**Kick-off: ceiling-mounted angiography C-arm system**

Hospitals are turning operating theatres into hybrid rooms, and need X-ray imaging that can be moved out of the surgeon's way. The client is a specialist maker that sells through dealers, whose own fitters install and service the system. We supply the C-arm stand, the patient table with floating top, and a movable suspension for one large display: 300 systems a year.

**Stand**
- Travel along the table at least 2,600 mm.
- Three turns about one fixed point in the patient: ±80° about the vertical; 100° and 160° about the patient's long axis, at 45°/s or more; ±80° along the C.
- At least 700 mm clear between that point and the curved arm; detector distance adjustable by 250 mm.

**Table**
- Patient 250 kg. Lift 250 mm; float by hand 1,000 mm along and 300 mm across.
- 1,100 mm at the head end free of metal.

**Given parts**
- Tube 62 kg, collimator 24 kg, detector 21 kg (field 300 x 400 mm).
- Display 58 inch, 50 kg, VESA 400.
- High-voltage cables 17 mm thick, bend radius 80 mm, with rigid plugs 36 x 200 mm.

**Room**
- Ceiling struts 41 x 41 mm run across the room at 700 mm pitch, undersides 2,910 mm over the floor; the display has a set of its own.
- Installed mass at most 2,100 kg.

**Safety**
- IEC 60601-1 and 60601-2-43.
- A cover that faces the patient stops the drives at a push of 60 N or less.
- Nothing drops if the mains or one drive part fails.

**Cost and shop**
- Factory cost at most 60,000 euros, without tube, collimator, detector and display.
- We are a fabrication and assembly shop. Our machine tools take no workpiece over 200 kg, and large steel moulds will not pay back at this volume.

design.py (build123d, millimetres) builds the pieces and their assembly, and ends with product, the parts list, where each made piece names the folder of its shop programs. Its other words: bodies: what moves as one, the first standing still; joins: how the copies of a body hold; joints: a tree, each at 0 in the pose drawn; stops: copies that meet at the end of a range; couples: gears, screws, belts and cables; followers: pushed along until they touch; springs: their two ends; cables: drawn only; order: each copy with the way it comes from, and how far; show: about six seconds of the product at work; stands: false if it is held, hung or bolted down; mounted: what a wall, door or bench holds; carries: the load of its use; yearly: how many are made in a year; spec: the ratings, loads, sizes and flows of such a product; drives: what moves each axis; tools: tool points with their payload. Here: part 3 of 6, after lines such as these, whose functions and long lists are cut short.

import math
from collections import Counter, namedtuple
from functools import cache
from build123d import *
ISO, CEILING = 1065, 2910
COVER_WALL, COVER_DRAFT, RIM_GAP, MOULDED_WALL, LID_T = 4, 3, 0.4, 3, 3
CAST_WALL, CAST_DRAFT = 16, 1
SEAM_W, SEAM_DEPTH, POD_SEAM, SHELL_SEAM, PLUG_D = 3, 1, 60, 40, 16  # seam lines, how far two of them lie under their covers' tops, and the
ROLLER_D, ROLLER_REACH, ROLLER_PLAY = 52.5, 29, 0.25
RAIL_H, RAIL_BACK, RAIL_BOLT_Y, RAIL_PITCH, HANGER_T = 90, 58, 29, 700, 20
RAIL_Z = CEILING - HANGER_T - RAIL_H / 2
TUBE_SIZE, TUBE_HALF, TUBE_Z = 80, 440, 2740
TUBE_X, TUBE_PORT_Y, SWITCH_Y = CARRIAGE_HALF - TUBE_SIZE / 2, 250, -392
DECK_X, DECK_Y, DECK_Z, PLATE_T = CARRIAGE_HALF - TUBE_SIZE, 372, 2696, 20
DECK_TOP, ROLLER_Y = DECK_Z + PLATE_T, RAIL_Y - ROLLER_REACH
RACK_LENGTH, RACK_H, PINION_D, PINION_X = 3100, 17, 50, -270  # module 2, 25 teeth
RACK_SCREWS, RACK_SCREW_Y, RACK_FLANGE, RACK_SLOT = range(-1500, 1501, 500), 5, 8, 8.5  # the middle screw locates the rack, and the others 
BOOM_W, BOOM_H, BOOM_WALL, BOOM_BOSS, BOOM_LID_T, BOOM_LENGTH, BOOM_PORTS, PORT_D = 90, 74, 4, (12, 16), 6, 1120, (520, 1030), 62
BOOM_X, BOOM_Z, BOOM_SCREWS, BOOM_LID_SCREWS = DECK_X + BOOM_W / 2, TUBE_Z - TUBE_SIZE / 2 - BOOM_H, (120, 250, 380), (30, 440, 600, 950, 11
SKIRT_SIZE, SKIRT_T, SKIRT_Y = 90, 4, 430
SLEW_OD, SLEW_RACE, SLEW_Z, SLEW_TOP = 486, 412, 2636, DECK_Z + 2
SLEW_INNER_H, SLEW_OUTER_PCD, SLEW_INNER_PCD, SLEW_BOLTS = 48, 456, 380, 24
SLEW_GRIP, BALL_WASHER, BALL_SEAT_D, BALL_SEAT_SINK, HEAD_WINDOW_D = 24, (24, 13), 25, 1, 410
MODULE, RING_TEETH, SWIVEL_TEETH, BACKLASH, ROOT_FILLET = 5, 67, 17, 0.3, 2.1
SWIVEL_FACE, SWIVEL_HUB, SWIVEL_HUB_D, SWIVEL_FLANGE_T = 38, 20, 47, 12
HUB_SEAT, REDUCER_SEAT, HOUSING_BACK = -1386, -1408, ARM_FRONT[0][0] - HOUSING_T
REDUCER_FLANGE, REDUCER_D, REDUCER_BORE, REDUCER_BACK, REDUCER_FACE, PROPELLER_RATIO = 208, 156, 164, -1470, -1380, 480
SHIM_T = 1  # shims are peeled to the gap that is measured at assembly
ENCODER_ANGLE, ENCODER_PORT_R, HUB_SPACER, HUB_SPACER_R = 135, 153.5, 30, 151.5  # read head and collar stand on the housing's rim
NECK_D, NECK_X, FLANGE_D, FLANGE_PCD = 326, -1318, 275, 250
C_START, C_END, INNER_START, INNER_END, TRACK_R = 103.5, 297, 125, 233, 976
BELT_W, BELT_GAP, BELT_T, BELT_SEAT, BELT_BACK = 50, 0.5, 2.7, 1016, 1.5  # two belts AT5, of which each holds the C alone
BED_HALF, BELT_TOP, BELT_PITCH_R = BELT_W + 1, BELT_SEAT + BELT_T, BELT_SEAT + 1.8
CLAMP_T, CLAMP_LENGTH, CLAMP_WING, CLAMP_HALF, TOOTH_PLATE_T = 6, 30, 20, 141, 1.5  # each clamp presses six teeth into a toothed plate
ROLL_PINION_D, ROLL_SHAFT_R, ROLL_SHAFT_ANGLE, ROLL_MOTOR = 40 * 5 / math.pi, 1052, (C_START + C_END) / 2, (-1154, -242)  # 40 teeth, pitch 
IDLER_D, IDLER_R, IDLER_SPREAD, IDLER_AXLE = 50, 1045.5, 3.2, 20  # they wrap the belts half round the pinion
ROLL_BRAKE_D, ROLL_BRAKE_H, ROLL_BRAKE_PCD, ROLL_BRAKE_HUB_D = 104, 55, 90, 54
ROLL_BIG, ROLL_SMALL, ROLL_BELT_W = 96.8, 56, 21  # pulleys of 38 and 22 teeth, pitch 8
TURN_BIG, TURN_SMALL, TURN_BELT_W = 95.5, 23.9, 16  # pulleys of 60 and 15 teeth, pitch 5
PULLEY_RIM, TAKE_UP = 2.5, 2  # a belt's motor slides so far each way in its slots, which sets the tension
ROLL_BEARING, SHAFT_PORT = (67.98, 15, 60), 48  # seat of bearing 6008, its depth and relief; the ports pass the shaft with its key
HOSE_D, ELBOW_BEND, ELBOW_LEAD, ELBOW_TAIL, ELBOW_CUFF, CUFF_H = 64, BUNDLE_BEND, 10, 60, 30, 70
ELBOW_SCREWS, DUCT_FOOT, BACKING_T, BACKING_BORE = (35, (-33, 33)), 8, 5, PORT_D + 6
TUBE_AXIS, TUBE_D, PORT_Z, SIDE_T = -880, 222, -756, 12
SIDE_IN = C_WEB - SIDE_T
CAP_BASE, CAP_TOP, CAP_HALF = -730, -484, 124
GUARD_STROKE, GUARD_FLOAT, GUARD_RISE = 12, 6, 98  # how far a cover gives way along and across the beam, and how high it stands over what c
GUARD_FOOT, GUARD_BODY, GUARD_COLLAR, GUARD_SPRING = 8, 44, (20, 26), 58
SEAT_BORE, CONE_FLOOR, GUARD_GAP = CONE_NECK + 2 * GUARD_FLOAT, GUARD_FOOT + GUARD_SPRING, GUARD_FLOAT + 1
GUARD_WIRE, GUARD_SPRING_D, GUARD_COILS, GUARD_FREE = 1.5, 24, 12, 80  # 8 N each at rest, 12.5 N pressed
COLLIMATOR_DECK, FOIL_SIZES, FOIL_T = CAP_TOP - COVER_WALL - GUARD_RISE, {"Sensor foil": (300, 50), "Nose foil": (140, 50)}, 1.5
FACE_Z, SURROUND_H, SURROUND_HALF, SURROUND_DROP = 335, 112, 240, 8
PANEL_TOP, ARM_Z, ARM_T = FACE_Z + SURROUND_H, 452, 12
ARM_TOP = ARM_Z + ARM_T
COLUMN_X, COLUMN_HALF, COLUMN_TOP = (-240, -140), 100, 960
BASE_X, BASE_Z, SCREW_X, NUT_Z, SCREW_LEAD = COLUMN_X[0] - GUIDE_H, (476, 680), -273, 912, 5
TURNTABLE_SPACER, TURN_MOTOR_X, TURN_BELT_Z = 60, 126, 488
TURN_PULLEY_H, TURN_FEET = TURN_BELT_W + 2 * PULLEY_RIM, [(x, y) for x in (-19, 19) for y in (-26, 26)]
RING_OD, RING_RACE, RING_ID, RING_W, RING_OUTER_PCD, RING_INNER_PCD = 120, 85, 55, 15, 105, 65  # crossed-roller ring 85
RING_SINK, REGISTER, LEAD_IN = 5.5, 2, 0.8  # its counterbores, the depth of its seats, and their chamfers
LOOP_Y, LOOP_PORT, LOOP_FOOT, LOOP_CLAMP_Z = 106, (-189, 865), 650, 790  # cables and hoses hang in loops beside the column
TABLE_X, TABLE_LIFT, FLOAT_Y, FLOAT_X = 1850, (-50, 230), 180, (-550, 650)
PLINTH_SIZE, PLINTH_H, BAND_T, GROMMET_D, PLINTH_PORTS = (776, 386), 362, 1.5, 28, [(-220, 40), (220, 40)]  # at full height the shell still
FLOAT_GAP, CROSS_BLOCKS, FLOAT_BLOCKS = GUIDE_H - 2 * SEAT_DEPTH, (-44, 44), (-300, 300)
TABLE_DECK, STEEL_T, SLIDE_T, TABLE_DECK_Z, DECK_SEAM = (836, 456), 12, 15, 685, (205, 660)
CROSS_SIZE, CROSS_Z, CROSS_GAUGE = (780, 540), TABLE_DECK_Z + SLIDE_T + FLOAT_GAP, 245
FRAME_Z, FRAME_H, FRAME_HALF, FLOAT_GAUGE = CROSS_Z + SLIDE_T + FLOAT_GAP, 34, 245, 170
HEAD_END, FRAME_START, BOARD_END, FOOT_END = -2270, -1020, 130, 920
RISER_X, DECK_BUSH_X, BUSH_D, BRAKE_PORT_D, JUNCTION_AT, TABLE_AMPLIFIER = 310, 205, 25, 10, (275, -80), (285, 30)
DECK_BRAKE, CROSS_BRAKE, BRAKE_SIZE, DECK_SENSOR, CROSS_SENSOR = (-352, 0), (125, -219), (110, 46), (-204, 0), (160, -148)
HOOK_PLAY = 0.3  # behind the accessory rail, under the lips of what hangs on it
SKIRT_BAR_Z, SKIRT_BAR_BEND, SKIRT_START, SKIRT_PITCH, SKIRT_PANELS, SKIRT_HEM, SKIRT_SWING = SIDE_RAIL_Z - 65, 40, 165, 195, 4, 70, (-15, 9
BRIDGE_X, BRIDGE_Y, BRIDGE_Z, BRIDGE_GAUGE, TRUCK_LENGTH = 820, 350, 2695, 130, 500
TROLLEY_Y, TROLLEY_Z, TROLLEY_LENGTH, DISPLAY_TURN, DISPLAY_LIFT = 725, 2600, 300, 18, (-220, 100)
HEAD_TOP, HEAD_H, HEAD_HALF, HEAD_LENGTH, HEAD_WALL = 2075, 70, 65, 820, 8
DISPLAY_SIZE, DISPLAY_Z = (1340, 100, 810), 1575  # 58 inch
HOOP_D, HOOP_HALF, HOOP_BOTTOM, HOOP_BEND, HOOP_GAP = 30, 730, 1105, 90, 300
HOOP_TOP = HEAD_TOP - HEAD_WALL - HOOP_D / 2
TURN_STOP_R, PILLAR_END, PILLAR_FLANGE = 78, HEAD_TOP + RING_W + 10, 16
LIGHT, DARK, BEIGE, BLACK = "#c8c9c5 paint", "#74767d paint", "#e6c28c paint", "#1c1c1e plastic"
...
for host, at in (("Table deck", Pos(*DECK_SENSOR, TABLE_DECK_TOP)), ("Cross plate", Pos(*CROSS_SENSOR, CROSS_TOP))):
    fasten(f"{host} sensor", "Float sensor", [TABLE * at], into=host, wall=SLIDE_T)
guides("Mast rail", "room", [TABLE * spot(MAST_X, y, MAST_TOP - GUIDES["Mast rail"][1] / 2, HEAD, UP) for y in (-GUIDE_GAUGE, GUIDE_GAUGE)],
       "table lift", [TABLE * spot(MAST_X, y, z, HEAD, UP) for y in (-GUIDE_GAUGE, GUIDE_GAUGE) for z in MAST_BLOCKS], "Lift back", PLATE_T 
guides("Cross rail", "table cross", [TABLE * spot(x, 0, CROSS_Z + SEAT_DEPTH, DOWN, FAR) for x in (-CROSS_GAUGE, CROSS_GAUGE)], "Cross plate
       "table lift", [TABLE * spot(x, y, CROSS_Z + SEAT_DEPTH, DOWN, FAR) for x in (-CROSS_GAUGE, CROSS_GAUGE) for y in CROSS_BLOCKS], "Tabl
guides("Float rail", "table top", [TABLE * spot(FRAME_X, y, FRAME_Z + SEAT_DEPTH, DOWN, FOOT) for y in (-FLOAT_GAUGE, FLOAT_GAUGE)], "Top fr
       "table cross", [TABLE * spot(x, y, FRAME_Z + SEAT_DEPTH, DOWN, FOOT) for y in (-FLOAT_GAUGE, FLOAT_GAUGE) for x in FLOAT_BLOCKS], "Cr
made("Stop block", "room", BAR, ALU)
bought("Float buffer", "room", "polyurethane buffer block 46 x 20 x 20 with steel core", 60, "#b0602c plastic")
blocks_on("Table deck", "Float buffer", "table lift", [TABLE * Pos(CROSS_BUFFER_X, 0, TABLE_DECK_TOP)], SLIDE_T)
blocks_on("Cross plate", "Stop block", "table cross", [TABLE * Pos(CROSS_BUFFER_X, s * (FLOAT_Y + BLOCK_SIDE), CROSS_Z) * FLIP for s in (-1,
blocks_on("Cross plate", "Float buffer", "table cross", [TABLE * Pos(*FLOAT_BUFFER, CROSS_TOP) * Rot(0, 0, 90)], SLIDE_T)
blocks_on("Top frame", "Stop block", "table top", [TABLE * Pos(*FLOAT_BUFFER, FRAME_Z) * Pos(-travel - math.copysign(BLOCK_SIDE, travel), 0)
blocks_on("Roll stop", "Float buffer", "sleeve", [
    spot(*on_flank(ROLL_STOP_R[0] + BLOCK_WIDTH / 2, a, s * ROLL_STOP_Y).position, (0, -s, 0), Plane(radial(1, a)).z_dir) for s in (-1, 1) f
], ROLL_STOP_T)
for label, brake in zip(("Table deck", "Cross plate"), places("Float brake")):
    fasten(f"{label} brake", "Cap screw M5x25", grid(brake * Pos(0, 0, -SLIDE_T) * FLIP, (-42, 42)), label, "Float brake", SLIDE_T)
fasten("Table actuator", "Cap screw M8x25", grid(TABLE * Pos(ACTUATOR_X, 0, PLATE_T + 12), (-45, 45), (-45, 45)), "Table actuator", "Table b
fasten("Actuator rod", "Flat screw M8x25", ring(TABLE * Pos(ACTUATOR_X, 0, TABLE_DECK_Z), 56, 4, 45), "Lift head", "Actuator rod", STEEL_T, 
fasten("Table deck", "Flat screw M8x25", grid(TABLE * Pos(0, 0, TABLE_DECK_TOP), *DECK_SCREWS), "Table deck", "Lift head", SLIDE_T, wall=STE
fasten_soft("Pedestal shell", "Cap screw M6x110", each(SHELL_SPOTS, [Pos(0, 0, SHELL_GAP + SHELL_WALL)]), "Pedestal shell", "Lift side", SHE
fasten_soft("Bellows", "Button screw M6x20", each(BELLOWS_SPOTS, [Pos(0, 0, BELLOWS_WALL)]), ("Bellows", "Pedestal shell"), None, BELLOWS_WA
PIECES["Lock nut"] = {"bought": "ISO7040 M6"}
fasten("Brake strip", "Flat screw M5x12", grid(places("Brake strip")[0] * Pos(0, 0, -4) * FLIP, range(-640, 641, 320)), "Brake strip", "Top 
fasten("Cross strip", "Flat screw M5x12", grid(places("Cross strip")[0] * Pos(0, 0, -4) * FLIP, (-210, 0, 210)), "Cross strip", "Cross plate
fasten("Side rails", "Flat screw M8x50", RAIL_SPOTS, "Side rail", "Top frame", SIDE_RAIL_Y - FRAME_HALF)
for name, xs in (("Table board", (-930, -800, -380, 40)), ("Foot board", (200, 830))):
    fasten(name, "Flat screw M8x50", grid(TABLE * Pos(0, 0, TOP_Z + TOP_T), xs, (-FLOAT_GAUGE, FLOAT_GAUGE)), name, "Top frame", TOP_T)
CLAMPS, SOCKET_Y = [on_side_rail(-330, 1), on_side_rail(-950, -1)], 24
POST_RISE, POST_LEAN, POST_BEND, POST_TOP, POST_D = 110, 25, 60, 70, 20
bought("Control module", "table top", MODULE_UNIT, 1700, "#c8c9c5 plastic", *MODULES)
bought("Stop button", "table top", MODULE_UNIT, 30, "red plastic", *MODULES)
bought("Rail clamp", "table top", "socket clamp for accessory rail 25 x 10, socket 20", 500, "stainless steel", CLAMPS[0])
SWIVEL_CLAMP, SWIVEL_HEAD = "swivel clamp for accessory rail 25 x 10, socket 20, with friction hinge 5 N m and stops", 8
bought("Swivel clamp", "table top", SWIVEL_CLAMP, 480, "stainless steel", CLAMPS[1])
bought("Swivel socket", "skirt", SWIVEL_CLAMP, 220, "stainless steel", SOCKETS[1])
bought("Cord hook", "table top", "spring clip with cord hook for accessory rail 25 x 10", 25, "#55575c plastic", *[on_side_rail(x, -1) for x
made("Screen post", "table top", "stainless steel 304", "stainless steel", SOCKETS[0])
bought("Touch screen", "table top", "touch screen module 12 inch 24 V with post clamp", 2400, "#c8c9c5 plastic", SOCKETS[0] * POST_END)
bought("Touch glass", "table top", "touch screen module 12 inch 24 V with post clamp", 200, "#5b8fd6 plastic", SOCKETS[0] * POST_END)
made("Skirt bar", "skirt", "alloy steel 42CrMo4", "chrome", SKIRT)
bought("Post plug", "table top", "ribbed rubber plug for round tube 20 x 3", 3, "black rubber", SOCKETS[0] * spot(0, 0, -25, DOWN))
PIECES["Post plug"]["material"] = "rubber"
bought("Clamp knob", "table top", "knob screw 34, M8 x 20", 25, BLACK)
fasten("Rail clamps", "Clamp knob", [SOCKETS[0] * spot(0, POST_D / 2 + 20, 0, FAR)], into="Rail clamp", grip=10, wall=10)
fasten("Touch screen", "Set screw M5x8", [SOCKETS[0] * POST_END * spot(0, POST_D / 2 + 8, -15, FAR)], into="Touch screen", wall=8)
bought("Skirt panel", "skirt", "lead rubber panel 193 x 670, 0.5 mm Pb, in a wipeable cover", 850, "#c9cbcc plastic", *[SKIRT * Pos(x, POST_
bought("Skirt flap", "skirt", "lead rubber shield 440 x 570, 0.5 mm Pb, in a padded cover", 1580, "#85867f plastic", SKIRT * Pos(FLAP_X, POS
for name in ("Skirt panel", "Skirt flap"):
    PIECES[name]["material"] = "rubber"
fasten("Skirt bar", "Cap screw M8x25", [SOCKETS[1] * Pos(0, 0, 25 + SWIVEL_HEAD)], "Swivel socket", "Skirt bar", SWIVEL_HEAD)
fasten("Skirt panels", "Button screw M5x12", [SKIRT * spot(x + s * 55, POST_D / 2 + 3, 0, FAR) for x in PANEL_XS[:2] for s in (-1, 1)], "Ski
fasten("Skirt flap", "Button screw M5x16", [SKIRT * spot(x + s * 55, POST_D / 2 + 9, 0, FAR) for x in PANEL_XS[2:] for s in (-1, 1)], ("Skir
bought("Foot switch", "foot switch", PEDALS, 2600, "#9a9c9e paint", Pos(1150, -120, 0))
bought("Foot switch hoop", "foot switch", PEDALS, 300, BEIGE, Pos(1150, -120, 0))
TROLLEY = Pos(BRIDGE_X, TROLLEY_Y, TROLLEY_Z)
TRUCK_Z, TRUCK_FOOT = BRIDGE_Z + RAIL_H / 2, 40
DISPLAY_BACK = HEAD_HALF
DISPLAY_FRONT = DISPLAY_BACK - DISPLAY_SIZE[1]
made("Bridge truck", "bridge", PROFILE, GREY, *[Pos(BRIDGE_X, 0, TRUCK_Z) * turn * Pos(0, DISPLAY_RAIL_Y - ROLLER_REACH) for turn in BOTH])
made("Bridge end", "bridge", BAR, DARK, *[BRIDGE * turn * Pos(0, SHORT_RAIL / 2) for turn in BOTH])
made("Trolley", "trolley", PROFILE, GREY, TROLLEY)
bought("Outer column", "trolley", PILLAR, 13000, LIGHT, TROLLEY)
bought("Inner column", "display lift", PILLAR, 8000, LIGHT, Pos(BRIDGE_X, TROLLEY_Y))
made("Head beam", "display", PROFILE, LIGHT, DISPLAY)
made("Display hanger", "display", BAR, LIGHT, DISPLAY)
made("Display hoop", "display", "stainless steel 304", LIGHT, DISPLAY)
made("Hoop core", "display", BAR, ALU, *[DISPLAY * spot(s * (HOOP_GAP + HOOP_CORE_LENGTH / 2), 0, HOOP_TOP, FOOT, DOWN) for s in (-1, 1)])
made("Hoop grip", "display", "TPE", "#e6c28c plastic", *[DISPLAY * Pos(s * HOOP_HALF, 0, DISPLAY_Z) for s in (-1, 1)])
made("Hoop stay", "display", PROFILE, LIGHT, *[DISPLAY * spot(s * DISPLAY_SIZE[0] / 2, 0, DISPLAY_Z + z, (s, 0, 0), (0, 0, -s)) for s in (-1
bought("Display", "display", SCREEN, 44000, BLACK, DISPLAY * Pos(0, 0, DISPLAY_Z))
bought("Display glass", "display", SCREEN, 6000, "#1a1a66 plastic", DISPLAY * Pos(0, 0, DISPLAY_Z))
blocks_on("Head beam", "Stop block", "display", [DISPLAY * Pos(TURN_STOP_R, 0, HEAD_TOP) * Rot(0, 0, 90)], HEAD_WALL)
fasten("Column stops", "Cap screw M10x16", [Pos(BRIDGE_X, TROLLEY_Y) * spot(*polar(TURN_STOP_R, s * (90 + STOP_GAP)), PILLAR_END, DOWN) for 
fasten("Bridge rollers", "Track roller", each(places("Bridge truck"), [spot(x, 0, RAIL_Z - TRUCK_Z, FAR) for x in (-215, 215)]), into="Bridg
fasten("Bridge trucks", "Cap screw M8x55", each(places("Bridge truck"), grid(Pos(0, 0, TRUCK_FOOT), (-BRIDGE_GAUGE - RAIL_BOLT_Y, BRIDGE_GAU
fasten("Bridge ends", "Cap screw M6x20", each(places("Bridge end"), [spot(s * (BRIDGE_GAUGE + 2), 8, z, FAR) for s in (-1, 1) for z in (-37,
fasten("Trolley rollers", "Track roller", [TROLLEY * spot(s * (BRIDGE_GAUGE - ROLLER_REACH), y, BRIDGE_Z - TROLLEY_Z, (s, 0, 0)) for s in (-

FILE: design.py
# Friction brakes rub under the rails, beside the heads of the ceiling screws; the gap over the trolley is the same
DRAG_GAP, DRAG_FOOT, DRAG_SCREWS = RAIL_Z - RAIL_H / 2 - TRUCK_Z - TRUCK_FOOT, 5, (-35, 35)
bought("Friction brake", "bridge", "friction brake 90 x 34 with sprung pad, drag 30 N", 200, "zinc steel", *each(places("Bridge truck"), [Pos(0, 25, TRUCK_FOOT)]))
place("Friction brake", "trolley", [TROLLEY * Pos(BRIDGE_GAUGE - ROLLER_REACH + 25, 0, 30) * Rot(0, 0, 90)])
for host, brakes in (("Bridge truck", places("Friction brake")[:2]), ("Trolley", places("Friction brake")[2:])):
    fasten(f"{host} brakes", "Cap screw M5x16", each(brakes, grid(Pos(0, 0, DRAG_FOOT), DRAG_SCREWS)), "Friction brake", host, DRAG_FOOT)
fasten("Outer column", "Cap screw M10x40", grid(TROLLEY * Pos(0, 0, -12) * FLIP, (-125, 125), (-80, 80)), "Outer column", "Trolley", 12, wall=30)
fasten("Head bearing", "Cap screw M5x20", ring(DISPLAY * Pos(0, 0, HEAD_TOP - HEAD_WALL) * FLIP, RING_INNER_PCD, 8), "Head beam", "Small inner ring", HEAD_WALL, wall=RING_W)
fasten("Inner column", "Cap screw M5x20", ring(Pos(BRIDGE_X, TROLLEY_Y, HEAD_TOP + RING_SINK) * FLIP, RING_OUTER_PCD, 8, 22.5), "Small outer ring", "Inner column", RING_W - RING_SINK, RING_SINK)
fasten("Display hoop", "Cap screw M6x40", grid(DISPLAY * spot(0, 0, HOOP_TOP - HOOP_D / 2, DOWN, FOOT), (-385, -325, 325, 385)), ("Display hoop", "Hoop core"), "Head beam", HOOP_D, wall=HEAD_WALL)
fasten("Head beam front", "Button screw M5x10", [DISPLAY * spot(x, -HEAD_HALF, HEAD_TOP - HEAD_H + 8, NEAR) for x in (-220, 220)], into="Head beam", wall=HEAD_WALL)
fasten("Display hanger", "Cap screw M8x16", [DISPLAY * spot(x, DISPLAY_BACK + 8, HEAD_TOP - 42, FAR) for x in (-220, -110, 110, 220)], "Display hanger", "Head beam", 8, wall=HEAD_WALL)
fasten("Display", "Cap screw M8x20", [DISPLAY * spot(x, DISPLAY_BACK + 8, DISPLAY_Z + z, FAR) for x in (-200, 200) for z in (-200, 200)], "Display hanger", "Display", 8)  # VESA 400
fasten("Hoop stays", "Cap screw M5x16", each(places("Hoop stay"), grid(Pos(0, 0, 6), (-30, 30), (38,))), "Hoop stay", "Display", 6)

# ======================================================================== layout: hose fittings and electrics
STAND_OUTLET, DISPLAY_OUTLET, OUTLET_H, OUTLET_SOCKETS = (900, 2000), (1680, 2000), 60, 40
bought("Ceiling box", "room", "ceiling junction box with keyed sockets for 400 V, high voltage, oil, water, 24 V, fibre and field bus", 2500, LIGHT, *[Pos(x, y, CEILING - OUTLET_H) for x, y in (STAND_OUTLET, DISPLAY_OUTLET)])
FITTINGS = {
    "Ceiling box": ("room", each(places("Ceiling box"), [FLIP])),
    "Boom lid": ("carriage", [spot(BOOM_X, y, BOOM_Z - BOOM_LID_T, DOWN, FAR) for y in BOOM_PORTS]),
    "Swivel cap": ("l_arm", [CAP_OUTLET]),
    "Head beam": ("display", [DISPLAY * Pos(220, 0, HEAD_TOP)]),
}
bought("Hose fitting", "room", "flange fitting for corrugated conduit 64", 130, "#7d7f84 plastic")
for host, (body, spots) in FITTINGS.items():
    place("Hose fitting", body, spots)
    flange_on(f"{host} fittings", "Hose fitting", host, each(spots, grid(Pos(0, 0, 6), (-47, 47))), BOOM_LID_T if host == "Boom lid" else 8)

AMPLIFIERS = {
    "Carriage deck": ("carriage", [Pos(-310, y, DECK_TOP) * Rot(0, 0, -90) for y in (-160, -10)], 0),
    "L-arm": ("l_arm", [on_back(1, 1880, y) for y in (-50, 50)], CAST_WALL),
    "Lift plate": ("c_arm", [STAND * spot(-345, s * SIDE_IN, 810, (0, -s, 0), UP) for s in (-1, 1)], SIDE_T),
    "Table base": ("room", [TABLE * Pos(*TABLE_AMPLIFIER, PLATE_T)], 0),
}
bought("Amplifier", "room", "servo amplifier 24 to 325 V 10 A with fuse, motor overload protection, field bus, limit inputs, 24 V outputs and safe torque off", 450, "#2d4f8a paint")
SOCKET_ROWS = {"power": 16, "signal": -14}
bought("Earth lug", "room", "ring terminal M4 with toothed face, for the earth lead", 1, "brass")
LUGS, BUSHES, CABLE_CLAMPS = {}, {}, {}


def earth(host, body, at, wall=0):
    LUGS[host] = place("Earth lug", body, [at])[0], at
    fasten(f"{host} earth", "Cap screw M4x10", [at * Pos(0, 0, 0.8)], "Earth lug", host, 0.8, wall=wall)


EARTH_SIDES = {host: -1 if host == "Lift plate" else 1 for host in AMPLIFIERS}
for host, (body, spots, wall) in AMPLIFIERS.items():
    place("Amplifier", body, spots)
    earth(host, body, spots[0] * Pos(80 * EARTH_SIDES[host], -10) * Rot(0, 0, 90), wall)
    fasten(f"{host} amplifiers", "Cap screw M4x12", each(spots, grid(Pos(0, 0, 4), (-60, 60))), "Amplifier", host, 4, wall=wall)
earth("Near cheek", "sleeve", ROLL_DRIVE * spot(51, -10, 0, DOWN, FAR))  # under the motor cover
earth("Cradle plate", "c_arm", STAND * spot(-150, SIDE_IN, -820, NEAR, HEAD), SIDE_T)
earth("Table deck", "table lift", TABLE * spot(RISER_X + 20, 70, TABLE_DECK_Z, DOWN, NEAR))
earth("Cross plate", "table cross", TABLE * spot(CROSS_BRAKE[0] - 8, -60, CROSS_Z, DOWN, FAR))
earth("Top frame", "table top", TABLE * spot(280, 232, FRAME_Z, DOWN, FAR))
earth("Head beam", "display", DISPLAY * spot(160, -30, HEAD_TOP - HEAD_WALL, DOWN, FOOT), HEAD_WALL)
bought("Earth stud", "table top", "equipotential stud DIN 42801, M6", 8, "brass")
fasten("Earth stud", "Earth stud", [TABLE * spot(FOOT_END - 30, 232, FRAME_Z, DOWN)], into="Top frame")

bought("Junction box", "room", "junction box 24 V with keyed sockets for controls, pedals and brakes", 300, "#7d7f84 plastic", TABLE * Pos(*JUNCTION_AT, PLATE_T))
fasten("Junction box", "Cap screw M4x12", grid(places("Junction box")[0] * Pos(0, 0, 4), (-49, 49)), "Junction box", "Table base", 4)
bought("Grommet", "room", "rubber grommet for a hole of 28", 5, "black rubber", *each(places("Plinth"), [spot(x, 0, z, NEAR) for x, z in PLINTH_PORTS]))
for name, what, grams in (
    ("Small bush", "rubber cable bush for a hole of 10", 1), ("Large bush", "rubber cable bush for a hole of 25", 3),
    ("Split bush", "split rubber cable bush for a hole of 32 and a cable of 6", 5), ("Port bush", "open rubber cable bush for a hole of 68", 6),
):
    bought(name, "room", what, grams, "black rubber")
    PIECES[name]["material"] = "rubber"
for host, name, body, spots in (
    ("Cross tube-1", "Small bush", "carriage", [spot(DECK_X, s * TUBE_PORT_Y, TUBE_Z, HEAD) for s in (-1, 1)]),
    ("Cross tube-2", "Small bush", "carriage", [spot(-DECK_X, -TUBE_PORT_Y, TUBE_Z, FOOT)]),
    ("Motor cover-1", "Split bush", "sleeve", [ROLL_DRIVE * Pos(MOTOR_PORT, 0, MOTOR_END - MOULDED_WALL) * FLIP]),
    *[(f"Hose backing-{k}", "Port bush", "l_arm", [at * Pos(0, 0, -BACKING_T) * FLIP]) for k, at in enumerate(places("Hose backing"), 1)],
    ("Table deck-1", "Large bush", "table lift", [TABLE * Pos(DECK_BUSH_X, 0, TABLE_DECK_TOP)]),
    ("Table deck-1", "Small bush", "table lift", [TABLE * Pos(*DECK_BRAKE, TABLE_DECK_Z) * FLIP]),
    ("Cross plate-1", "Small bush", "table cross", [TABLE * Pos(*CROSS_BRAKE, CROSS_Z) * FLIP]),
):
    BUSHES.setdefault(host, []).extend(zip(place(name, body, spots), spots))
SKIRT_PLUGS, SKIRT_PLUG_HOLE, HEAD_PLUG_Z = [(x, CROSS_Z - 12) for x in (-200, 200)], 20, HEAD_TOP - 30
bought("Square plug", "table cross", "rubber snap plug for a square hole of 20", 3, "black rubber", *each(places("Cross skirt"), [spot(x, 0, z, NEAR, FOOT) for x, z in SKIRT_PLUGS]))
bought("Round plug", "carriage", "rubber plug for a hole of 16", 2, "black rubber")
for host, body, at in (*[(f"Carriage skirt-{k}", "carriage", at * spot(0, 0, SKIRT_SIZE / 2, NEAR)) for k, at in enumerate(places("Carriage skirt"), 1)], ("Head beam-1", "display", DISPLAY * spot(0, -HEAD_HALF, HEAD_PLUG_Z, NEAR))):
    BUSHES[host] = [(place("Round plug", body, [at])[0], at)]
for name in ("Square plug", "Round plug"):
    PIECES[name]["material"] = "rubber"
CLAMP_EYE, LOOP_XS = (12, 6), (-261, -250)
bought("Cable clamp", "room", "nylon cable clamp for a cable of 8", 2, BLACK)
for label, host, body, spots, wall in (
    ("Table base", "Table base", "room", [TABLE * Pos(-190, 177, PLATE_T) * HALF_TURN], 0),
    ("Detector arm", "Detector arm", "lift", [STAND * Pos(-45, -127, ARM_TOP)], ARM_T),
    ("Head beam", "Head beam", "display", [DISPLAY * Pos(120, CLAMP_EYE[0], HEAD_TOP - HEAD_WALL) * FLIP], HEAD_WALL),
    *[(f"{word} lift plate", "Lift plate", "c_arm", [STAND * spot(x - t * CLAMP_EYE[0], s * SIDE_IN, LOOP_CLAMP_Z + 12 * t, (0, -s, 0), (0, 0, -s * t)) for x, t in zip(LOOP_XS, (1, -1))], SIDE_T)
      for word, s in (("Near", -1), ("Far", 1))],
):
    CABLE_CLAMPS[label] = place("Cable clamp", body, spots)
    fasten(f"{label} cable clamp", "Cap screw M4x10", each(spots, [Pos(0, 0, 2)]), "Cable clamp", host, 2, wall=wall)

BOARD_SIZE, BOARD_CORNER, BOARD_T, BOARD_HOLES, BOARD_RISE = (70, 56), 3, 1.6, ((-30, 30), (-23, 23)), 8
TERMINALS = {"supply": (-12, 21), "brake": (12, 21), "stop": (-12, -21), "release": (12, -21)}
BOARDS = {"Carriage deck": ("carriage", Pos(290, -160, DECK_TOP)), "Lift base": ("c_arm", STAND * spot(BASE_X - BASE_T, 0, 640, HEAD, FAR))}
made("Brake board", "room", "FR4", "green")
for host, (body, at) in BOARDS.items():
    place("Brake board", body, [at * Pos(0, 0, BOARD_RISE)])
    fasten(f"{host} board spacers", "Board spacer", grid(at, *BOARD_HOLES), into=host)
    fasten(f"{host} board", "Cap screw M3x6", grid(at * Pos(0, 0, BOARD_RISE + BOARD_T), *BOARD_HOLES), (), "Board spacer", BOARD_T)


# ======================================================================== pieces: standard and bought parts
@cache
def make_screw(kind, d, length):
    r = d / 2
    socket = {3: 2.5, 4: 3, 4.2: 3, 5: 4, 6: 5, 8: 6, 10: 8, 12: 10}[d]
    head = {
        "Cap screw": [(HEAD_D[d] / 2, 0), (HEAD_D[d] / 2, 0.9 * d), (HEAD_D[d] / 2 - 0.1 * d, d), (0, d)],
        "Button screw": [({4: 3.8, 5: 4.75, 6: 5.25}.get(d), 0), ({4: 3.8, 5: 4.75, 6: 5.25}.get(d), 0.1 * d), (0.7 * d, 0.38 * d), (0.4 * d, 0.55 * d), (0, 0.55 * d)],
        "Tapping screw": [(4, 0), (4, 2), (2.6, 3.5), (0, 3.5)],
        "Flat screw": [(1.12 * d, 0), (0, 0)],
        "Set screw": [(0, 0)],
    }[kind]
    top = head[-1][1]
    with BuildPart() as screw:
        turned([(0, -length), (r - 0.12 * d, -length), (r, 0.12 * d - length), (r, -0.62 * d * (kind == "Flat screw")), *head])
        plan(hexagon(socket * (1 if kind == "Cap screw" else 0.6)), top - 0.4 * d, top, CUT)
    return screw.part


def stud(name):
    d, length = STUDS[name]
    plan(disc(d), -length, 0)


def make_track_roller():
    with BuildPart() as roller:
        r, end = ROLLER_D / 2, ROLLER_REACH - ROLLER_PLAY
        turned([(0, 0), (15, 0), (15, 6), (r - 1, 6), (r, 7), (r, 25), (r - 1, 26), (15, 26), (15, 25), (9, 25), (9, end - 1), (8, end), (0, end)])
        stud("Track roller")
    return roller.part


def make_buffer(name, d, height):
    with BuildPart() as buffer:
        plan(disc(d), 0, height)
        fillet(rim(buffer, Axis.Z, -1), 3)
        stud(name)
    return buffer.part


def make_limit_switch():
    with BuildPart() as switch:
        plan(hexagon(17), 0, 4)
        plan(disc(11), 4, 16)
        stud("Limit switch")
    return switch.part


def make_sensor(name, height):
    """A sensor in a threaded barrel."""
    with BuildPart() as sensor:
        plan(hexagon(17), 0, 4)
        plan(disc(14), 4, height)
        stud(name)
    return sensor.part


def make_guard_switch():
    """The spring stands on its foot, round its hexagon."""
    with BuildPart() as switch:
        plan(disc(GUARD_SPRING_D + 2), 0, GUARD_FOOT)
        plan(hexagon(17), GUARD_FOOT, GUARD_FOOT + 6)
        plan(disc(12), GUARD_FOOT + 6, GUARD_BODY)
        plan(disc(9.1), GUARD_COLLAR[0] - GUARD_STROKE, GUARD_COLLAR[1] + 1, CUT)
        plan(disc(6.1), GUARD_COLLAR[1], GUARD_BODY, CUT)
        stud("Guard switch")
    return switch.part


def make_guard_plunger():
    """The cone slides on its rounded tip."""
    with BuildPart() as plunger:
        plan(disc(9), *GUARD_COLLAR)
        plan(disc(6), GUARD_COLLAR[1], CONE_FLOOR)
        fillet(rim(plunger, Axis.Z, -1), 2)
    return plunger.part


def make_film(length, width, z0, z1):
    """Self-adhesive tapes and foils, and the toothed plates."""
    with BuildPart() as film:
        plan(centred(length, width), z0, z1)
    return film.part


def make_earth_stud():
    with BuildPart() as pin:
        plan(hexagon(10), 0, 4)
        turned([(0, 4), (3, 4), (3, 16), (2, 18), (0, 18)])
        stud("Earth stud")
    return pin.part


def make_side_shim():
    with BuildPart() as shim:
        plan(rect(-12, 18, -12, 12, 2) - rect(-20, 4.5, -4.5, 4.5, 4.4), 0, SHIM_T)
    return shim.part


def make_hub_shim():
    with BuildPart() as shim:
        plan(disc(128) - disc(40), REDUCER_FACE - SHIM_T, REDUCER_FACE)
        drill("Hub shim")
    return shim.part


def make_switch_magnet():
    with BuildPart() as magnet:
        plan(centred(40, 12), 0, 2)
    return magnet.part


def make_lock_nut():
    with BuildPart() as nut:
        plan(hexagon(10), 0, 5.2)
        turned([(0, 5.2), (4.7, 5.2), (4, 7), (0, 7)])
        plan(disc(6), 0, 7, CUT)
    return nut.part


def make_earth_lug():
    with BuildPart() as lug:
        plan(disc(8) + rect(0, 10, -2, 2), 0, 0.8)
        front(disc(4.6, 0, 2.5), 8, 16)
        drill("Earth lug")
    return lug.part


def make_cable_clamp():
    with BuildPart() as clamp:
        plan(rect(-6, 6, -6, CLAMP_EYE[0]), 0, 2)
        front(disc(11.6, *CLAMP_EYE), -6, 6)
        front(disc(8, *CLAMP_EYE), -6, 6, CUT)
        drill("Cable clamp")
    return clamp.part


def make_spacer(name):
    with BuildPart() as spacer:
        plan(hexagon(10 if name in SPACERS else 5.5), 0, {**SPACERS, "Board spacer": BOARD_RISE, "Hub spacer": HUB_SPACER}[name])
        stud(name)
        drill(name)
    return spacer.part


def make_dowel():
    with BuildPart() as dowel:
        plan(disc(8), 0, 24)
        chamfer(dowel.edges().filter_by(GeomType.CIRCLE), 0.6)
    return dowel.part


def make_key():
    width, height = KEYS[ROLL_SHAFT_D]
    with BuildPart() as key:
        plan(centred(KEY_LENGTH, width, width / 2), 0, KEY_DEPTH + height)
    return key.part


def make_bearing_ring(bore, outside):
    """A ring of ball bearing 6008."""
    with BuildPart() as race:
        plan(disc(outside) - disc(bore), 0, 15)
    return race.part


def race(name, d, parting, z0, z1, middle, inner):
    """One ring of a rolling bearing, from diameter d to the parting, where the rollers show as a ridge."""
    r, ridge = parting / 2 - 0.05 * inner, parting / 60
    turned([(d / 2, z0), (r, z0), (r, middle - ridge), (r + ridge, middle), (r, middle + ridge), (r, z1), (d / 2, z1)])
    drill(name)


def make_ring(name, d, parting, z, width):
    with BuildPart() as bearing:
        race(name, d, parting, z, z + width, z + width / 2, d < parting)
    return bearing.part


def make_slewing_outer_ring():
    with BuildPart() as bearing:
        race("Slewing outer ring", SLEW_OD, SLEW_RACE, SLEW_Z + 12, SLEW_TOP, SLEW_Z + 30, False)
    return bearing.part


def make_slewing_inner_ring():
    pitch_r = MODULE * RING_TEETH / 2
    with BuildPart() as bearing:
        race("Slewing inner ring", 300, SLEW_RACE, SLEW_Z, SLEW_Z + SLEW_INNER_H, SLEW_Z + 30, True)
        plan(HALF_TURN * gear(RING_TEETH, pitch_r + 1.25 * MODULE, pitch_r - 0.8 * MODULE, BACKLASH), SLEW_Z, SLEW_Z + SLEW_INNER_H, CUT)
    return bearing.part


def keyed_bore(d, z0, z1):
    width, height = KEYS[d]
    plan(disc(d), z0, z1, CUT)
    plan(rect(0, d / 2 + height + 0.2, -width / 2, width / 2), z0, z1, CUT)


def servo(square, z0, length):
    """A servo motor that reaches down from z0: stator, brake, encoder cap and two keyed sockets."""
    plan(centred(square - 4, square - 4, 0.42 * square), z0 - length + 22, z0)
    plan(centred(square, square, 0.46 * square), z0 - 0.55 * length, z0 - 0.15 * length)
    plan(disc(square - 12), z0 - length, z0 - length + 22)
    for f in (0.66, 0.8):
        front(centred(20, 14, 3, 0, z0 - f * length), 0, square / 2 + 10)


def shaft_room(m):
    plan(disc(m.shaft), -40, 5, CUT)
    plan(disc(m.shaft + 12), -30, -8, CUT)


def make_gearmotor(name, m, angled=False):
    with BuildPart() as case:
        plan(disc(m.pilot - 0.04), 0, 4)
        plan(centred(m.square, m.square, 6), -m.gearhead - m.square * angled, 12 - m.gearhead)
        if angled:
            plan(disc(m.flange), -SWIVEL_FLANGE_T, 0)
            plan(disc(m.pilot - 4), 12 - m.gearhead, 0)
            with BuildPart(mode=Mode.PRIVATE) as motor:
                servo(m.square, -m.square / 2, m.length)
            add(spot(0, 0, -m.gearhead - m.square / 2, HEAD, FAR) * motor.part)
        else:
            plan(centred(m.flange, m.flange, 8), -20, 0)
            plan(disc(m.flange - 4), 12 - m.gearhead, -20)
            servo(m.square, -m.gearhead, m.length)
        shaft_room(m)
        drill(name)
    return case.part


def make_motor_shaft(m):
    """The output of a gearmotor, with its key."""
    width, height = KEYS[m.shaft]
    with BuildPart() as shaft:
        plan(disc(m.shaft - 0.03), -39, m.reach)
        plan(disc(m.shaft + 11.9), -29.95, -8.05)
        front(centred(width - 0.02, 32, width / 2 - 0.01, 0, m.reach - 18), 0, m.shaft / 2 + height)
    return shaft.part


def make_rack():
    with BuildPart() as rack:
        front(outline([(-22, 0), (14, 0), (14, -RACK_FLANGE), (-2, -RACK_FLANGE), (-2, -RACK_H), (-22, -RACK_H)]), -RACK_LENGTH / 2, RACK_LENGTH / 2)
        for x in RACK_SCREWS:
            plan(centred(RACK_SLOT, CLEARANCE[5], CLEARANCE[5] / 2, x, RACK_SCREW_Y) if x else disc(CLEARANCE[5], x, RACK_SCREW_Y), -RACK_FLANGE, 0, CUT)
    return rack.part


def make_carriage_pinion():
    with BuildPart() as pinion:
        plan(disc(PINION_D), 0, 20)
        plan(disc(36), 20, 38)
        keyed_bore(CARRIAGE_MOTOR.shaft, 0, 38)
        drill("Carriage pinion")
    return pinion.part


def make_roll_pinion():
    with BuildPart() as pinion:
        plan(disc(ROLL_PINION_D), 0.5 - BED_HALF, BED_HALF - 0.5)
        plan(disc(ROLL_HUB_D), -ROLL_HUB, ROLL_HUB)
        keyed_bore(ROLL_SHAFT_D, -ROLL_HUB, ROLL_HUB)
        drill("Roll pinion")
    return pinion.part


def make_belt_idler():
    with BuildPart() as idler:
        plan(disc(IDLER_D), 0.5 - BED_HALF, BED_HALF - 0.5)
        plan(disc(IDLER_AXLE), -ROLL_STOP_Y, ROLL_STOP_Y)
        drill("Belt idler")
    return idler.part


def make_roll_brake():
    with BuildPart() as brake:
        turned([(0, -3), (ROLL_BEARING[2] / 2 - 0.03, -3), (ROLL_BEARING[2] / 2 - 0.03, 0), (ROLL_BRAKE_D / 2, 0), (ROLL_BRAKE_D / 2, ROLL_BRAKE_H, 2), (0, ROLL_BRAKE_H)])
        plan(disc(ROLL_BRAKE_HUB_D + 0.1), -3, 48, CUT)
        plan(disc(72), 17.9, 26.1, CUT)
        front(centred(16, 12, 2, 0, 40), -ROLL_BRAKE_D / 2 - 8, 4 - ROLL_BRAKE_D / 2)
        drill("Roll brake")
    return brake.part


def make_roll_brake_hub():
    with BuildPart() as hub:
        plan(disc(ROLL_BRAKE_HUB_D), 4, 44)
        plan(disc(71), 18, 26)
        keyed_bore(ROLL_SHAFT_D, 4, 44)
    return hub.part


def make_pulley(name, d, belt, bore, hub_d, hub):
    width = belt + 2 * PULLEY_RIM
    with BuildPart() as pulley:
        turned([(0, 0), (d / 2 + 3, 0), (d / 2 + 3, 1.5), (d / 2, 1.5), (d / 2, width - 1.5), (d / 2 + 3, width - 1.5), (d / 2 + 3, width), (0, width)])
        plan(disc(hub_d), min(hub, 0), width + max(hub, 0))
        if bore in KEYS:
            keyed_bore(bore, 0, width + hub)
        else:
            plan(disc(bore), hub, width, CUT)
        drill(name)
    return pulley.part


def belt_loop(a, da, b, db):
    return teardrop(a, da / 2 + 1.5, b, db / 2 + 1.5) - teardrop(a, da / 2 + 0.02, b, db / 2 + 0.02)


def make_roll_belt():
    with BuildPart() as belt:
        side(belt_loop(ROLL_SHAFT, ROLL_BIG, ROLL_MOTOR, ROLL_SMALL), -PULLEY_Y - PULLEY_RIM - ROLL_BELT_W, -PULLEY_Y - PULLEY_RIM)
    return belt.part

def make_turn_belt():
    with BuildPart() as belt:
        plan(belt_loop((0, 0), TURN_BIG, (TURN_MOTOR_X, 0), TURN_SMALL), TURN_BELT_Z + PULLEY_RIM, TURN_BELT_Z + PULLEY_RIM + TURN_BELT_W)
    return belt.part


def make_belt_rack():
    """It lies in the C's bed with its teeth inward, and rises at each end onto the toothed plate."""
    ends = ((C_START + 0.05, C_START + 2 * CLAMP_ANGLE + 0.1), (C_END - 2 * CLAMP_ANGLE - 0.1, C_END - 0.05))
    with BuildPart() as belt:
        side(sector(BELT_SEAT, BELT_TOP, ends[0][1] - 0.1, ends[1][0] + 0.1), -BELT_W / 2, BELT_W / 2)
        for end in ends:
            side(sector(BELT_SEAT + TOOTH_PLATE_T, BELT_TOP + TOOTH_PLATE_T, *end), -BELT_W / 2, BELT_W / 2)
    return belt.part


def make_belt_loop():
    """The stretch of a belt that leaves the C: under one idler, over the pinion and under the other."""
    pinion, idlers = Vector(ROLL_SHAFT), [Vector(polar(IDLER_R, a)) for a in IDLER_ANGLES]
    slant = math.degrees(math.acos((ROLL_PINION_D / 2 + IDLER_D / 2 + BELT_BACK + 0.04) / (idlers[0] - pinion).length))
    edges, ends = [], []
    for lift in (0.02, BELT_BACK + 0.02):
        r, idler_r, tops, feet = ROLL_PINION_D / 2 + lift, IDLER_D / 2 + BELT_BACK + 0.04 - lift, [], []
        for idler, s in zip(idlers, (-1, 1)):
            way, down = (idler - pinion).normalized().rotate(Axis.Z, s * slant), -idler.normalized()
            edges += [Edge.make_three_point_arc(*(idler + v.normalized() * idler_r for v in (down, down - way, -way))), Edge.make_line(idler - way * idler_r, pinion + way * r)]
            tops.append(pinion + way * r)
            feet.append(idler + down * idler_r)
        edges.append(Edge.make_three_point_arc(tops[0], pinion + pinion.normalized() * r, tops[1]))
        ends.append(feet)
    with BuildPart() as loop_:
        side(Face(Wire(edges + [Edge.make_line(a, b) for a, b in zip(*ends)])), -BELT_W / 2, BELT_W / 2)
    return loop_.part


def make_reducer_case():
    with BuildPart() as case:
        plan(disc(REDUCER_D), REDUCER_BACK, REDUCER_SEAT)
        plan(disc(REDUCER_FLANGE - 0.05), REDUCER_SEAT, REDUCER_SEAT + 10)
        turned([(0, REDUCER_BACK), (35, REDUCER_BACK), (35, REDUCER_BACK + 4), (18, REDUCER_BACK + 4), (18, -1462), (26, -1462), (26, -1452), (18, -1452), (18, -1446), (70, -1446), (70, -1412), (65, -1412), (65, REDUCER_FACE), (0, REDUCER_FACE)], CUT)
        drill("Reducer case")
    return case.part


def make_reducer_output():
    with BuildPart() as output:
        plan(disc(139.9), -1445.95, -1412.05)
        plan(disc(129.9), -1412.05, REDUCER_FACE - SHIM_T)
        plan(disc(36), -1446, -1416, CUT)
        drill("Reducer output")
    return output.part


def make_reducer_input():
    with BuildPart() as gear_:
        plan(disc(35.9), REDUCER_BACK + 5, -1416.1)
        plan(disc(51.9), -1461.95, -1452.05)
        keyed_bore(19, REDUCER_BACK, -1430)
    return gear_.part


def make_propeller_motor():
    with BuildPart() as motor:
        plan(centred(80, 80, 8), REDUCER_BACK - 10, REDUCER_BACK)
        plan(disc(69.96), REDUCER_BACK, REDUCER_BACK + 3)
        servo(76, REDUCER_BACK - 10, 150)
        plan(disc(19), REDUCER_BACK - 140, REDUCER_BACK + 3, CUT)
        plan(disc(44), REDUCER_BACK - 95, REDUCER_BACK - 20, CUT)
        drill("Propeller motor")
    return motor.part


def make_propeller_rotor():
    with BuildPart() as rotor:
        plan(disc(18.97), REDUCER_BACK - 139, -1431)
        plan(disc(43), REDUCER_BACK - 94.95, REDUCER_BACK - 20.05)
        front(centred(5.98, 28, 2.99, 0, -1448), 0, 12)
    return rotor.part


def make_encoder_ring():
    with BuildPart() as tape:
        plan(disc(FLANGE_D + 3) - disc(FLANGE_D + 0.1), FLANGE_BACK + 1, FLANGE_BACK + 11)
    return tape.part


def make_encoder_head():
    with BuildPart() as head:
        plan(sector(FLANGE_D / 2 + 2, HUB_SPACER_R + 5, ENCODER_ANGLE - 7, ENCODER_ANGLE + 7), EAR_X, EAR_X + MOULDED_WALL)
        plan(sector(FLANGE_D / 2 + 2, 150, ENCODER_ANGLE - 3, ENCODER_ANGLE + 3), EAR_X, FLANGE_BACK + 11)
        drill("Encoder head")
    return head.part


def guide_section(g, play=0):
    half, waist = g.rail / 2, g.rail_h / 2 + 1
    return outline(mirrored([(half, 0), (half, waist - 3), (half - 2, waist - 1), (half - 2, waist + 1), (half, waist + 3), (half, g.rail_h)]), play)


def make_guide_rail(name):
    g, length = GUIDES[name]
    with BuildPart() as rail:
        front(guide_section(g), -length / 2, length / 2)
        drill(name)
    return rail.part


def make_guide_block(g):
    with BuildPart() as block:
        front(rect(-g.width / 2, g.width / 2, 4.6, g.h), 12.5 - g.length / 2, g.length / 2 - 12.5)
        front(rect(0.5 - g.width / 2, g.width / 2 - 0.5, 4.6, g.h - 1), -g.length / 2, g.length / 2)
        front(guide_section(g, 0.03), -g.length, g.length, CUT)
        drill(g.block)
    return block.part


def make_lift_motor():
    with BuildPart() as motor:
        plan(centred(42, 42, 8), BASE_Z[0] + 16, 552)
        plan(disc(36), BASE_Z[0] + 2, BASE_Z[0] + 16)
        plan(centred(42, 44, 2), 552, 598)
        plan(rect(BASE_X - SCREW_X, BASE_X - SCREW_X + 10, -40, 40), 550, 595)
        plan(disc(12), 500, 598, CUT)
        plan(disc(26), 570, 590, CUT)
        drill("Lift motor")
    return motor.part


def make_lift_screw():
    with BuildPart() as screw:
        turned([(0, 501), (5.98, 501), (5.98, 570.03), (12.97, 570.03), (12.97, 589.97), (5.98, 589.97), (5.98, 599), (8, 599), (8, NUT_Z + 31), (7, NUT_Z + 32), (0, NUT_Z + 32)])
    return screw.part


def make_lift_nut():
    foot = COLUMN_X[0] - SCREW_X
    with BuildPart() as nut:
        plan(rect(-18, foot, -18, 18, 3), NUT_Z - 20, NUT_Z + 20)
        plan(rect(foot - 9, foot, -38, 38), NUT_Z - 20, NUT_Z + 20)
        plan(disc(16.1), NUT_Z - 20, NUT_Z + 20, CUT)
        drill("Lift nut")
    return nut.part


def make_turn_gearmotor():
    with BuildPart() as case:
        plan(centred(52, 64, 5), 0, 22)
        side(disc(21, 0, 11), 24, 100)
        plan(disc(8), 2, 22, CUT)
        plan(disc(28), 6, 16, CUT)
        for foot in TURN_FEET:
            plan(slot(CLEARANCE[4], foot, (1, 0)), 0, 22, CUT)
    return case.part


def make_turn_motor_shaft():
    with BuildPart() as shaft:
        plan(disc(7.98), 2.5, 55)
        plan(disc(27.9), 6.05, 15.95)
        front(centred(1.98, 20, 0.99, 0, 44), 0, 5)
    return shaft.part


HIGH_VOLTAGE_Y, TUBE_UNIONS, DETECTOR_SOCKET, WATER_UNIONS = 38, (40, TUBE_AXIS - 24), (0, -7), ((-7, 9), (7, 9))


def make_x_ray_tube():
    with BuildPart() as tube:
        front(disc(TUBE_D, 0, TUBE_AXIS), -70, 60)
        front(disc(146, 0, TUBE_AXIS), -275, 215)
        fillet(tube.edges().filter_by(GeomType.CIRCLE), 10)
        for x in (-215, 150):
            front(disc(152, 0, TUBE_AXIS), x, x + 20)
        plan(disc(136), TUBE_AXIS, PORT_Z)
        plan(disc(69.9), PORT_Z, PORT_Z + 6)
        plan(centred(30, 30), PORT_Z - 6, PORT_Z + 6, CUT)
        for y in (-HIGH_VOLTAGE_Y, HIGH_VOLTAGE_Y):  # high-voltage sockets
            front(disc(52, y, TUBE_AXIS + 44), -300, -200)
            front(disc(36, y, TUBE_AXIS + 44), -300, -280, CUT)
        for y in (-TUBE_UNIONS[0], 0, TUBE_UNIONS[0]):  # two oil unions, and between them the stator's socket
            front(disc(22, y, TUBE_UNIONS[1]), -295, -260)
        drill("X-ray tube")
    return tube.part


def make_collimator():
    top = CAP_TOP - COVER_WALL - GUARD_STROKE - 2
    with BuildPart() as collimator:
        plan(centred(300, 150, 10), PORT_TOP, PORT_TOP + 10)
        plan(centred(230, 180, 20), PORT_TOP + 10, COLLIMATOR_DECK)
        plan(disc(136), COLLIMATOR_DECK, -540)
        plan(centred(110, 124, 10), -540, top)
        plan(centred(92, 106), top - 8, top, CUT)
        front(centred(20, 14, 3, 0, COLLIMATOR_DECK - 20), 110, 123)  # socket for the cap's switches and foils
        drill("Collimator")
    return collimator.part


def make_flat_detector():
    with BuildPart() as detector:
        plan(centred(440, 350, 12), FACE_Z + 30, PANEL_TOP - 10)
        plan(centred(16, 14, 3, *DETECTOR_SOCKET), PANEL_TOP - 10, PANEL_TOP + 4)
        for union in WATER_UNIONS:
            plan(disc(9, *union), PANEL_TOP - 10, PANEL_TOP + 4)
        side(centred(20, 14, 3, 0, PANEL_TOP - 24), 170, 183)  # socket for the surround's switches and foils
        drill("Flat detector")
    return detector.part


def make_scatter_grid():
    with BuildPart() as grid_:
        plan(centred(432, 330, 8), FACE_Z + 22, FACE_Z + 30)
        drill("Scatter grid")
    return grid_.part


def make_amplifier():
    with BuildPart() as amplifier:
        plan(centred(130, 60, 4), 0, 4)
        plan(centred(104, 60, 2), 4, 30)
        for x in (-34, 0, 34):
            for y in SOCKET_ROWS.values():
                plan(centred(24, 12, 1, x, y), 30, 38)
        drill("Amplifier")
    return amplifier.part


def make_junction_box():
    with BuildPart() as box:
        plan(centred(110, 56, 4), 0, 4)
        plan(centred(84, 56, 4), 4, 44)
        for x in (-28, 0, 28):
            plan(disc(16, x), 44, 52)
        drill("Junction box")
    return box.part


def make_grommet():
    with BuildPart() as grommet:
        r = GROMMET_D / 2
        turned([(r - 2, 2.5), (r + 3, 2.5), (r + 3, 0), (r, 0), (r, -BAND_T), (r + 0.8, -BAND_T), (r - 0.5, -BAND_T - 2.5), (r - 2, -BAND_T - 2.5)])
    return grommet.part


def make_bush(d, length, bore):
    """It is 0.4 larger than its hole."""
    with BuildPart() as bush:
        turned([(bore / 2, 1.5), (d / 2 + 2, 1.5), (d / 2 + 2, 0), (d / 2 + 0.2, 0), (d / 2 + 0.2, -length), (bore / 2, -length)])
    return bush.part


def make_square_plug():
    with BuildPart() as plug:
        plan(centred(SKIRT_PLUG_HOLE + 6, SKIRT_PLUG_HOLE + 6, 2), 0, 2)
        plan(centred(SKIRT_PLUG_HOLE - 0.1, SKIRT_PLUG_HOLE - 0.1, 1), -BAND_T, 0)
        extrude(Plane.XY.offset(-BAND_T) * centred(SKIRT_PLUG_HOLE + 1.4, SKIRT_PLUG_HOLE + 1.4, 2), amount=2, dir=DOWN, taper=30)
    return plug.part


def make_round_plug():
    """It is 0.4 larger than its hole."""
    with BuildPart() as plug:
        turned([(0, 3), (PLUG_D / 2 + 2, 3), (PLUG_D / 2 + 4, 0), (PLUG_D / 2 + 0.2, 0), (PLUG_D / 2 + 0.2, -SKIRT_T), (0, -SKIRT_T)])
    return plug.part


def make_cord_hook():
    with BuildPart() as hook:
        front(outline([(0, -10), (0, -62, 10), (34, -62, 10), (34, -30), (29, -30), (29, -57, 5), (4, -57, 5), (4, -10)]), -10, 10)
        rail_hook(20)
    return hook.part


def make_post_plug():
    with BuildPart() as plug:
        turned([(0, 3), (POST_D / 2 - 2, 3), (POST_D / 2, 1), (POST_D / 2, 0), (POST_D / 2 - 2.8, 0), (POST_D / 2 - 2.8, -12), (0, -12)])
    return plug.part


def make_washer(d):
    _, outside, bore, thickness = WASHER_SIZES[d]
    return make_tube_piece(outside, (outside - bore) / 2, 0, thickness)


def make_spherical_washer():
    outside, bore = BALL_WASHER
    seat = lambda d: (d / 2, -BALL_SEAT_SINK - (BALL_SEAT_D - d) / 2 / tan(59))
    with BuildPart() as washer:
        turned([(bore / 2, 0), (outside / 2, 0), seat(outside), seat(bore)])
    return washer.part


def make_tube_plug():
    with BuildPart() as plug:
        plan(centred(TUBE_SIZE - 12, TUBE_SIZE - 12, 6), -18, 0)  # its ribs as they lie in the tube
        plan(centred(TUBE_SIZE, TUBE_SIZE, 12), 0, 4)
        plan(centred(TUBE_SIZE - 18, TUBE_SIZE - 18, 4), -18, 0, CUT)
    return plug.part


def make_hose_fitting():
    with BuildPart() as fitting:
        plan(centred(110, 78, 16), 0, 6)
        turned([(0, 6), (38, 6), (38, CUFF_H - 24), (41, CUFF_H - 22), (41, CUFF_H - 2), (39, CUFF_H), (0, CUFF_H)])
        plan(disc(HOSE_D + 2), 0, CUFF_H, CUT)
        drill("Hose fitting")
    return fitting.part


def make_ceiling_box():
    with BuildPart() as box:
        plan(centred(200, 160, 12), 0, OUTLET_H)
        plan(centred(184, 144, 6), 8, OUTLET_H, CUT)
        plan(centred(190, 80), OUTLET_SOCKETS, OUTLET_H)
        plan(disc(PORT_D), 0, 8, CUT)
        drill("Ceiling box")
    return box.part


ACTUATOR_MOTOR = spot(0, 82, 90, DOWN, HEAD)


def make_table_actuator():
    with BuildPart() as case:
        plan(centred(112, 112, 8), PLATE_T, PLATE_T + 12)
        plan(centred(68, 68, 12), PLATE_T + 12, 600)
        plan(centred(60, 108, 10, 0, 60), PLATE_T + 12, 90)
        plan(centred(60, 108, 10, 0, -60), PLATE_T + 12, 90)  # the second brake's belt, and the brake
        plan(disc(72, 0, -82), 90, 130)
        with BuildPart(mode=Mode.PRIVATE) as motor:
            servo(56, 0, 160)
        add(ACTUATOR_MOTOR * motor.part)
        plan(disc(50), 100 + TABLE_LIFT[0], 350 + TABLE_LIFT[1], CUT)
        plan(disc(40), 500, 600, CUT)
        drill("Table actuator")
    return case.part


def make_actuator_rod():
    with BuildPart() as rod:
        plan(disc(49.9), 100, 350)
        plan(disc(39.9), 350, HEAD_PLATE_Z)
        plan(disc(76), HEAD_PLATE_Z - 16, HEAD_PLATE_Z)
        drill("Actuator rod")
    return rod.part


def make_friction_brake():
    """Its pad stands as it lies against the rail."""
    with BuildPart() as brake:
        plan(centred(90, 34, 4), 0, DRAG_FOOT)
        plan(centred(46, 34, 4), DRAG_FOOT, DRAG_GAP - 0.1)
        drill("Friction brake")
    return brake.part


def make_float_brake():
    with BuildPart() as brake:
        plan(centred(*BRAKE_SIZE, 4), 0, FLOAT_GAP - 4.1)
        plan(centred(BRAKE_SIZE[0] - 12, BRAKE_SIZE[1] - 12, 12) - centred(BRAKE_SIZE[0] - 34, 12, 5), FLOAT_GAP - 7, FLOAT_GAP, CUT)
        drill("Float brake")
    return brake.part


def rail_hook(length):
    """A jaw round the accessory rail 25 x 10. It clamps the rail's upper and lower edges, and its lips pass behind it with play."""
    front(rect(-14, 4, -18, 18, 2), -length / 2, length / 2)
    front(rect(-10 - HOOK_PLAY, 0, -12.55, 12.55), -length, length, CUT)
    front(rect(-15, 0, -9, 9), -length, length, CUT)


def make_control_module():
    with BuildPart() as module:
        front(outline([(0, -45, 6), (100, -45, 14), (104, 22, 12), (0, 38, 6)]), -135, 135)
        fillet(rim(module, Axis.X, 0) + rim(module, Axis.X, -1), 5)
        rail_hook(200)
        for x in (-85, -15, 50):  # joysticks
            plan(disc(9, x, 56), 20, 62)
            plan(disc(24, x, 56), 56, 74)
        for x in range(-110, 70, 30):  # keys
            plan(centred(18, 12, 3, x, 20), 30, 38)
        plan(disc(30, 105, 56), 20, 36)
    return module.part


def make_stop_button():
    with BuildPart() as button:
        plan(disc(16, 105, 56), 36, 44)
        plan(disc(34, 105, 56), 44, 54)
        fillet(rim(button, Axis.Z, -1), 6)
    return button.part


def make_rail_clamp():
    with BuildPart() as clamp:
        plan(rect(-22, 22, 0, 44, 8), -25, 25)
        rail_hook(44)
        plan(disc(POST_D + 0.05, 0, SOCKET_Y), -25, 25, CUT)
        drill("Rail clamp")
    return clamp.part


SWIVEL_LUG = (80, 100)


def make_swivel_clamp():
    """Its rim stops the socket's lug."""
    with BuildPart() as clamp:
        plan(disc(46, 0, SOCKET_Y) + rect(-16, 16, 0, 12), -22, 25)
        rail_hook(44)
        plan(Pos(0, SOCKET_Y) * sector(18.5, 23, SWIVEL_LUG[1] + SKIRT_SWING[1], SWIVEL_LUG[0] + SKIRT_SWING[0] + 360), 25, 25 + SWIVEL_HEAD)
        plan(disc(30.05, 0, SOCKET_Y), -22, 25, CUT)
    return clamp.part


def make_swivel_socket():
    top = 25 + SWIVEL_HEAD
    with BuildPart() as socket:
        turned([(POST_D / 2 + 0.025, -25), (18, -25), (18, -22.03), (15, -22.03), (15, 25), (18, 25), (18, top), (0, top), (0, 25), (POST_D / 2 + 0.025, 25)])
        plan(sector(17, 23, *SWIVEL_LUG), 25.5, top)
        drill("Swivel socket")
    return socket.part


def make_clamp_knob():
    with BuildPart() as knob:
        turned([(0, 0), (8, 0), (17, 5, 2), (17, 14, 4), (0, 14)])
        stud("Clamp knob")
    return knob.part


def make_touch_screen():
    with BuildPart() as screen:
        side(rect(-160, 160, 10, 240, 18), -40, 5)
        plan(centred(40, 36, 8), -30, 40)
        plan(disc(POST_D + 0.05), -30, 0, CUT)
        side(centred(260, 180, 2, 0, 128), -40, -38, CUT)
        drill("Touch screen")
    return screen.part


def make_touch_glass():
    with BuildPart() as glass:
        side(centred(260, 180, 2, 0, 128), -39.8, -38)
    return glass.part


def make_foot_switch():
    with BuildPart() as pedals:
        plan(centred(230, 170, 14), 0, 8)
        front(outline([(30, 8), (85, 8), (85, 50, 8), (30, 50, 8)]), -105, 105)
        for x in (-68, 0, 68):
            front(outline([(-78, 8), (30, 8), (30, 40), (-78, 24, 4)]), x - 28, x + 28)
    return pedals.part


def make_foot_switch_hoop():
    with BuildPart() as hoop:
        bent([(-98, 60, 50), (-98, 60, 185), (98, 60, 185), (98, 60, 50)], 45, disc(12))
    return hoop.part


def make_outer_column():
    low = PILLAR_END + 125 - TROLLEY_Z
    with BuildPart() as column:
        plan(centred(280, 200, 12), -12, 0)
        plan(centred(150, 150, 20), low, -12)
        plan(centred(138, 138, 14), low + 10, low + 35 + DISPLAY_LIFT[1] - DISPLAY_LIFT[0], CUT)
        plan(centred(126, 126, 14), low, low + 10, CUT)
        for across in (-36, 36):  # grooves along its faces
            for groove in (centred(4, 6, 0, s * 75, across) for s in (-1, 1)):
                plan(groove, low, -12, CUT)
                plan(Rot(0, 0, 90) * groove, low, -12, CUT)
        drill("Outer column")
    return column.part


def make_inner_column():
    collar = PILLAR_END + 135 - DISPLAY_LIFT[0]
    with BuildPart() as column:
        plan(disc(RING_OD + 8), HEAD_TOP + RING_W - REGISTER, PILLAR_END)
        plan(disc(RING_OD + 0.05), HEAD_TOP, HEAD_TOP + RING_W, CUT)
        plan(disc(RING_RACE + 5), HEAD_TOP, HEAD_TOP + RING_W + 2, CUT)
        plan(disc(180), PILLAR_END, PILLAR_END + PILLAR_FLANGE)
        plan(centred(125.8, 125.8, 14), PILLAR_END + PILLAR_FLANGE, collar)
        plan(centred(137.8, 137.8, 14), collar, collar + 25)
        plan(centred(112, 112, 8), PILLAR_END + PILLAR_FLANGE, collar + 25, CUT)
        plan(disc(36), HEAD_TOP, collar, CUT)
        drill("Inner column")
    return column.part


def display_window():
    return centred(DISPLAY_SIZE[0] - 64, DISPLAY_SIZE[2] - 88, 2)


def make_display():
    with BuildPart() as display:
        side(centred(DISPLAY_SIZE[0], DISPLAY_SIZE[2], 36), DISPLAY_FRONT, DISPLAY_BACK)
        fillet(rim(display, Axis.Y, 0) + rim(display, Axis.Y, -1), 10)
        side(display_window(), DISPLAY_FRONT, DISPLAY_FRONT + 4, CUT)
        for z in range(-300, -229, 14):  # vents
            side(centred(900, 6, 2, 0, z - 40), DISPLAY_BACK - 3, DISPLAY_BACK, CUT)
        drill("Display")
    return display.part


def make_display_glass():
    with BuildPart() as glass:
        side(display_window(), DISPLAY_FRONT + 1, DISPLAY_FRONT + 4)
    return glass.part
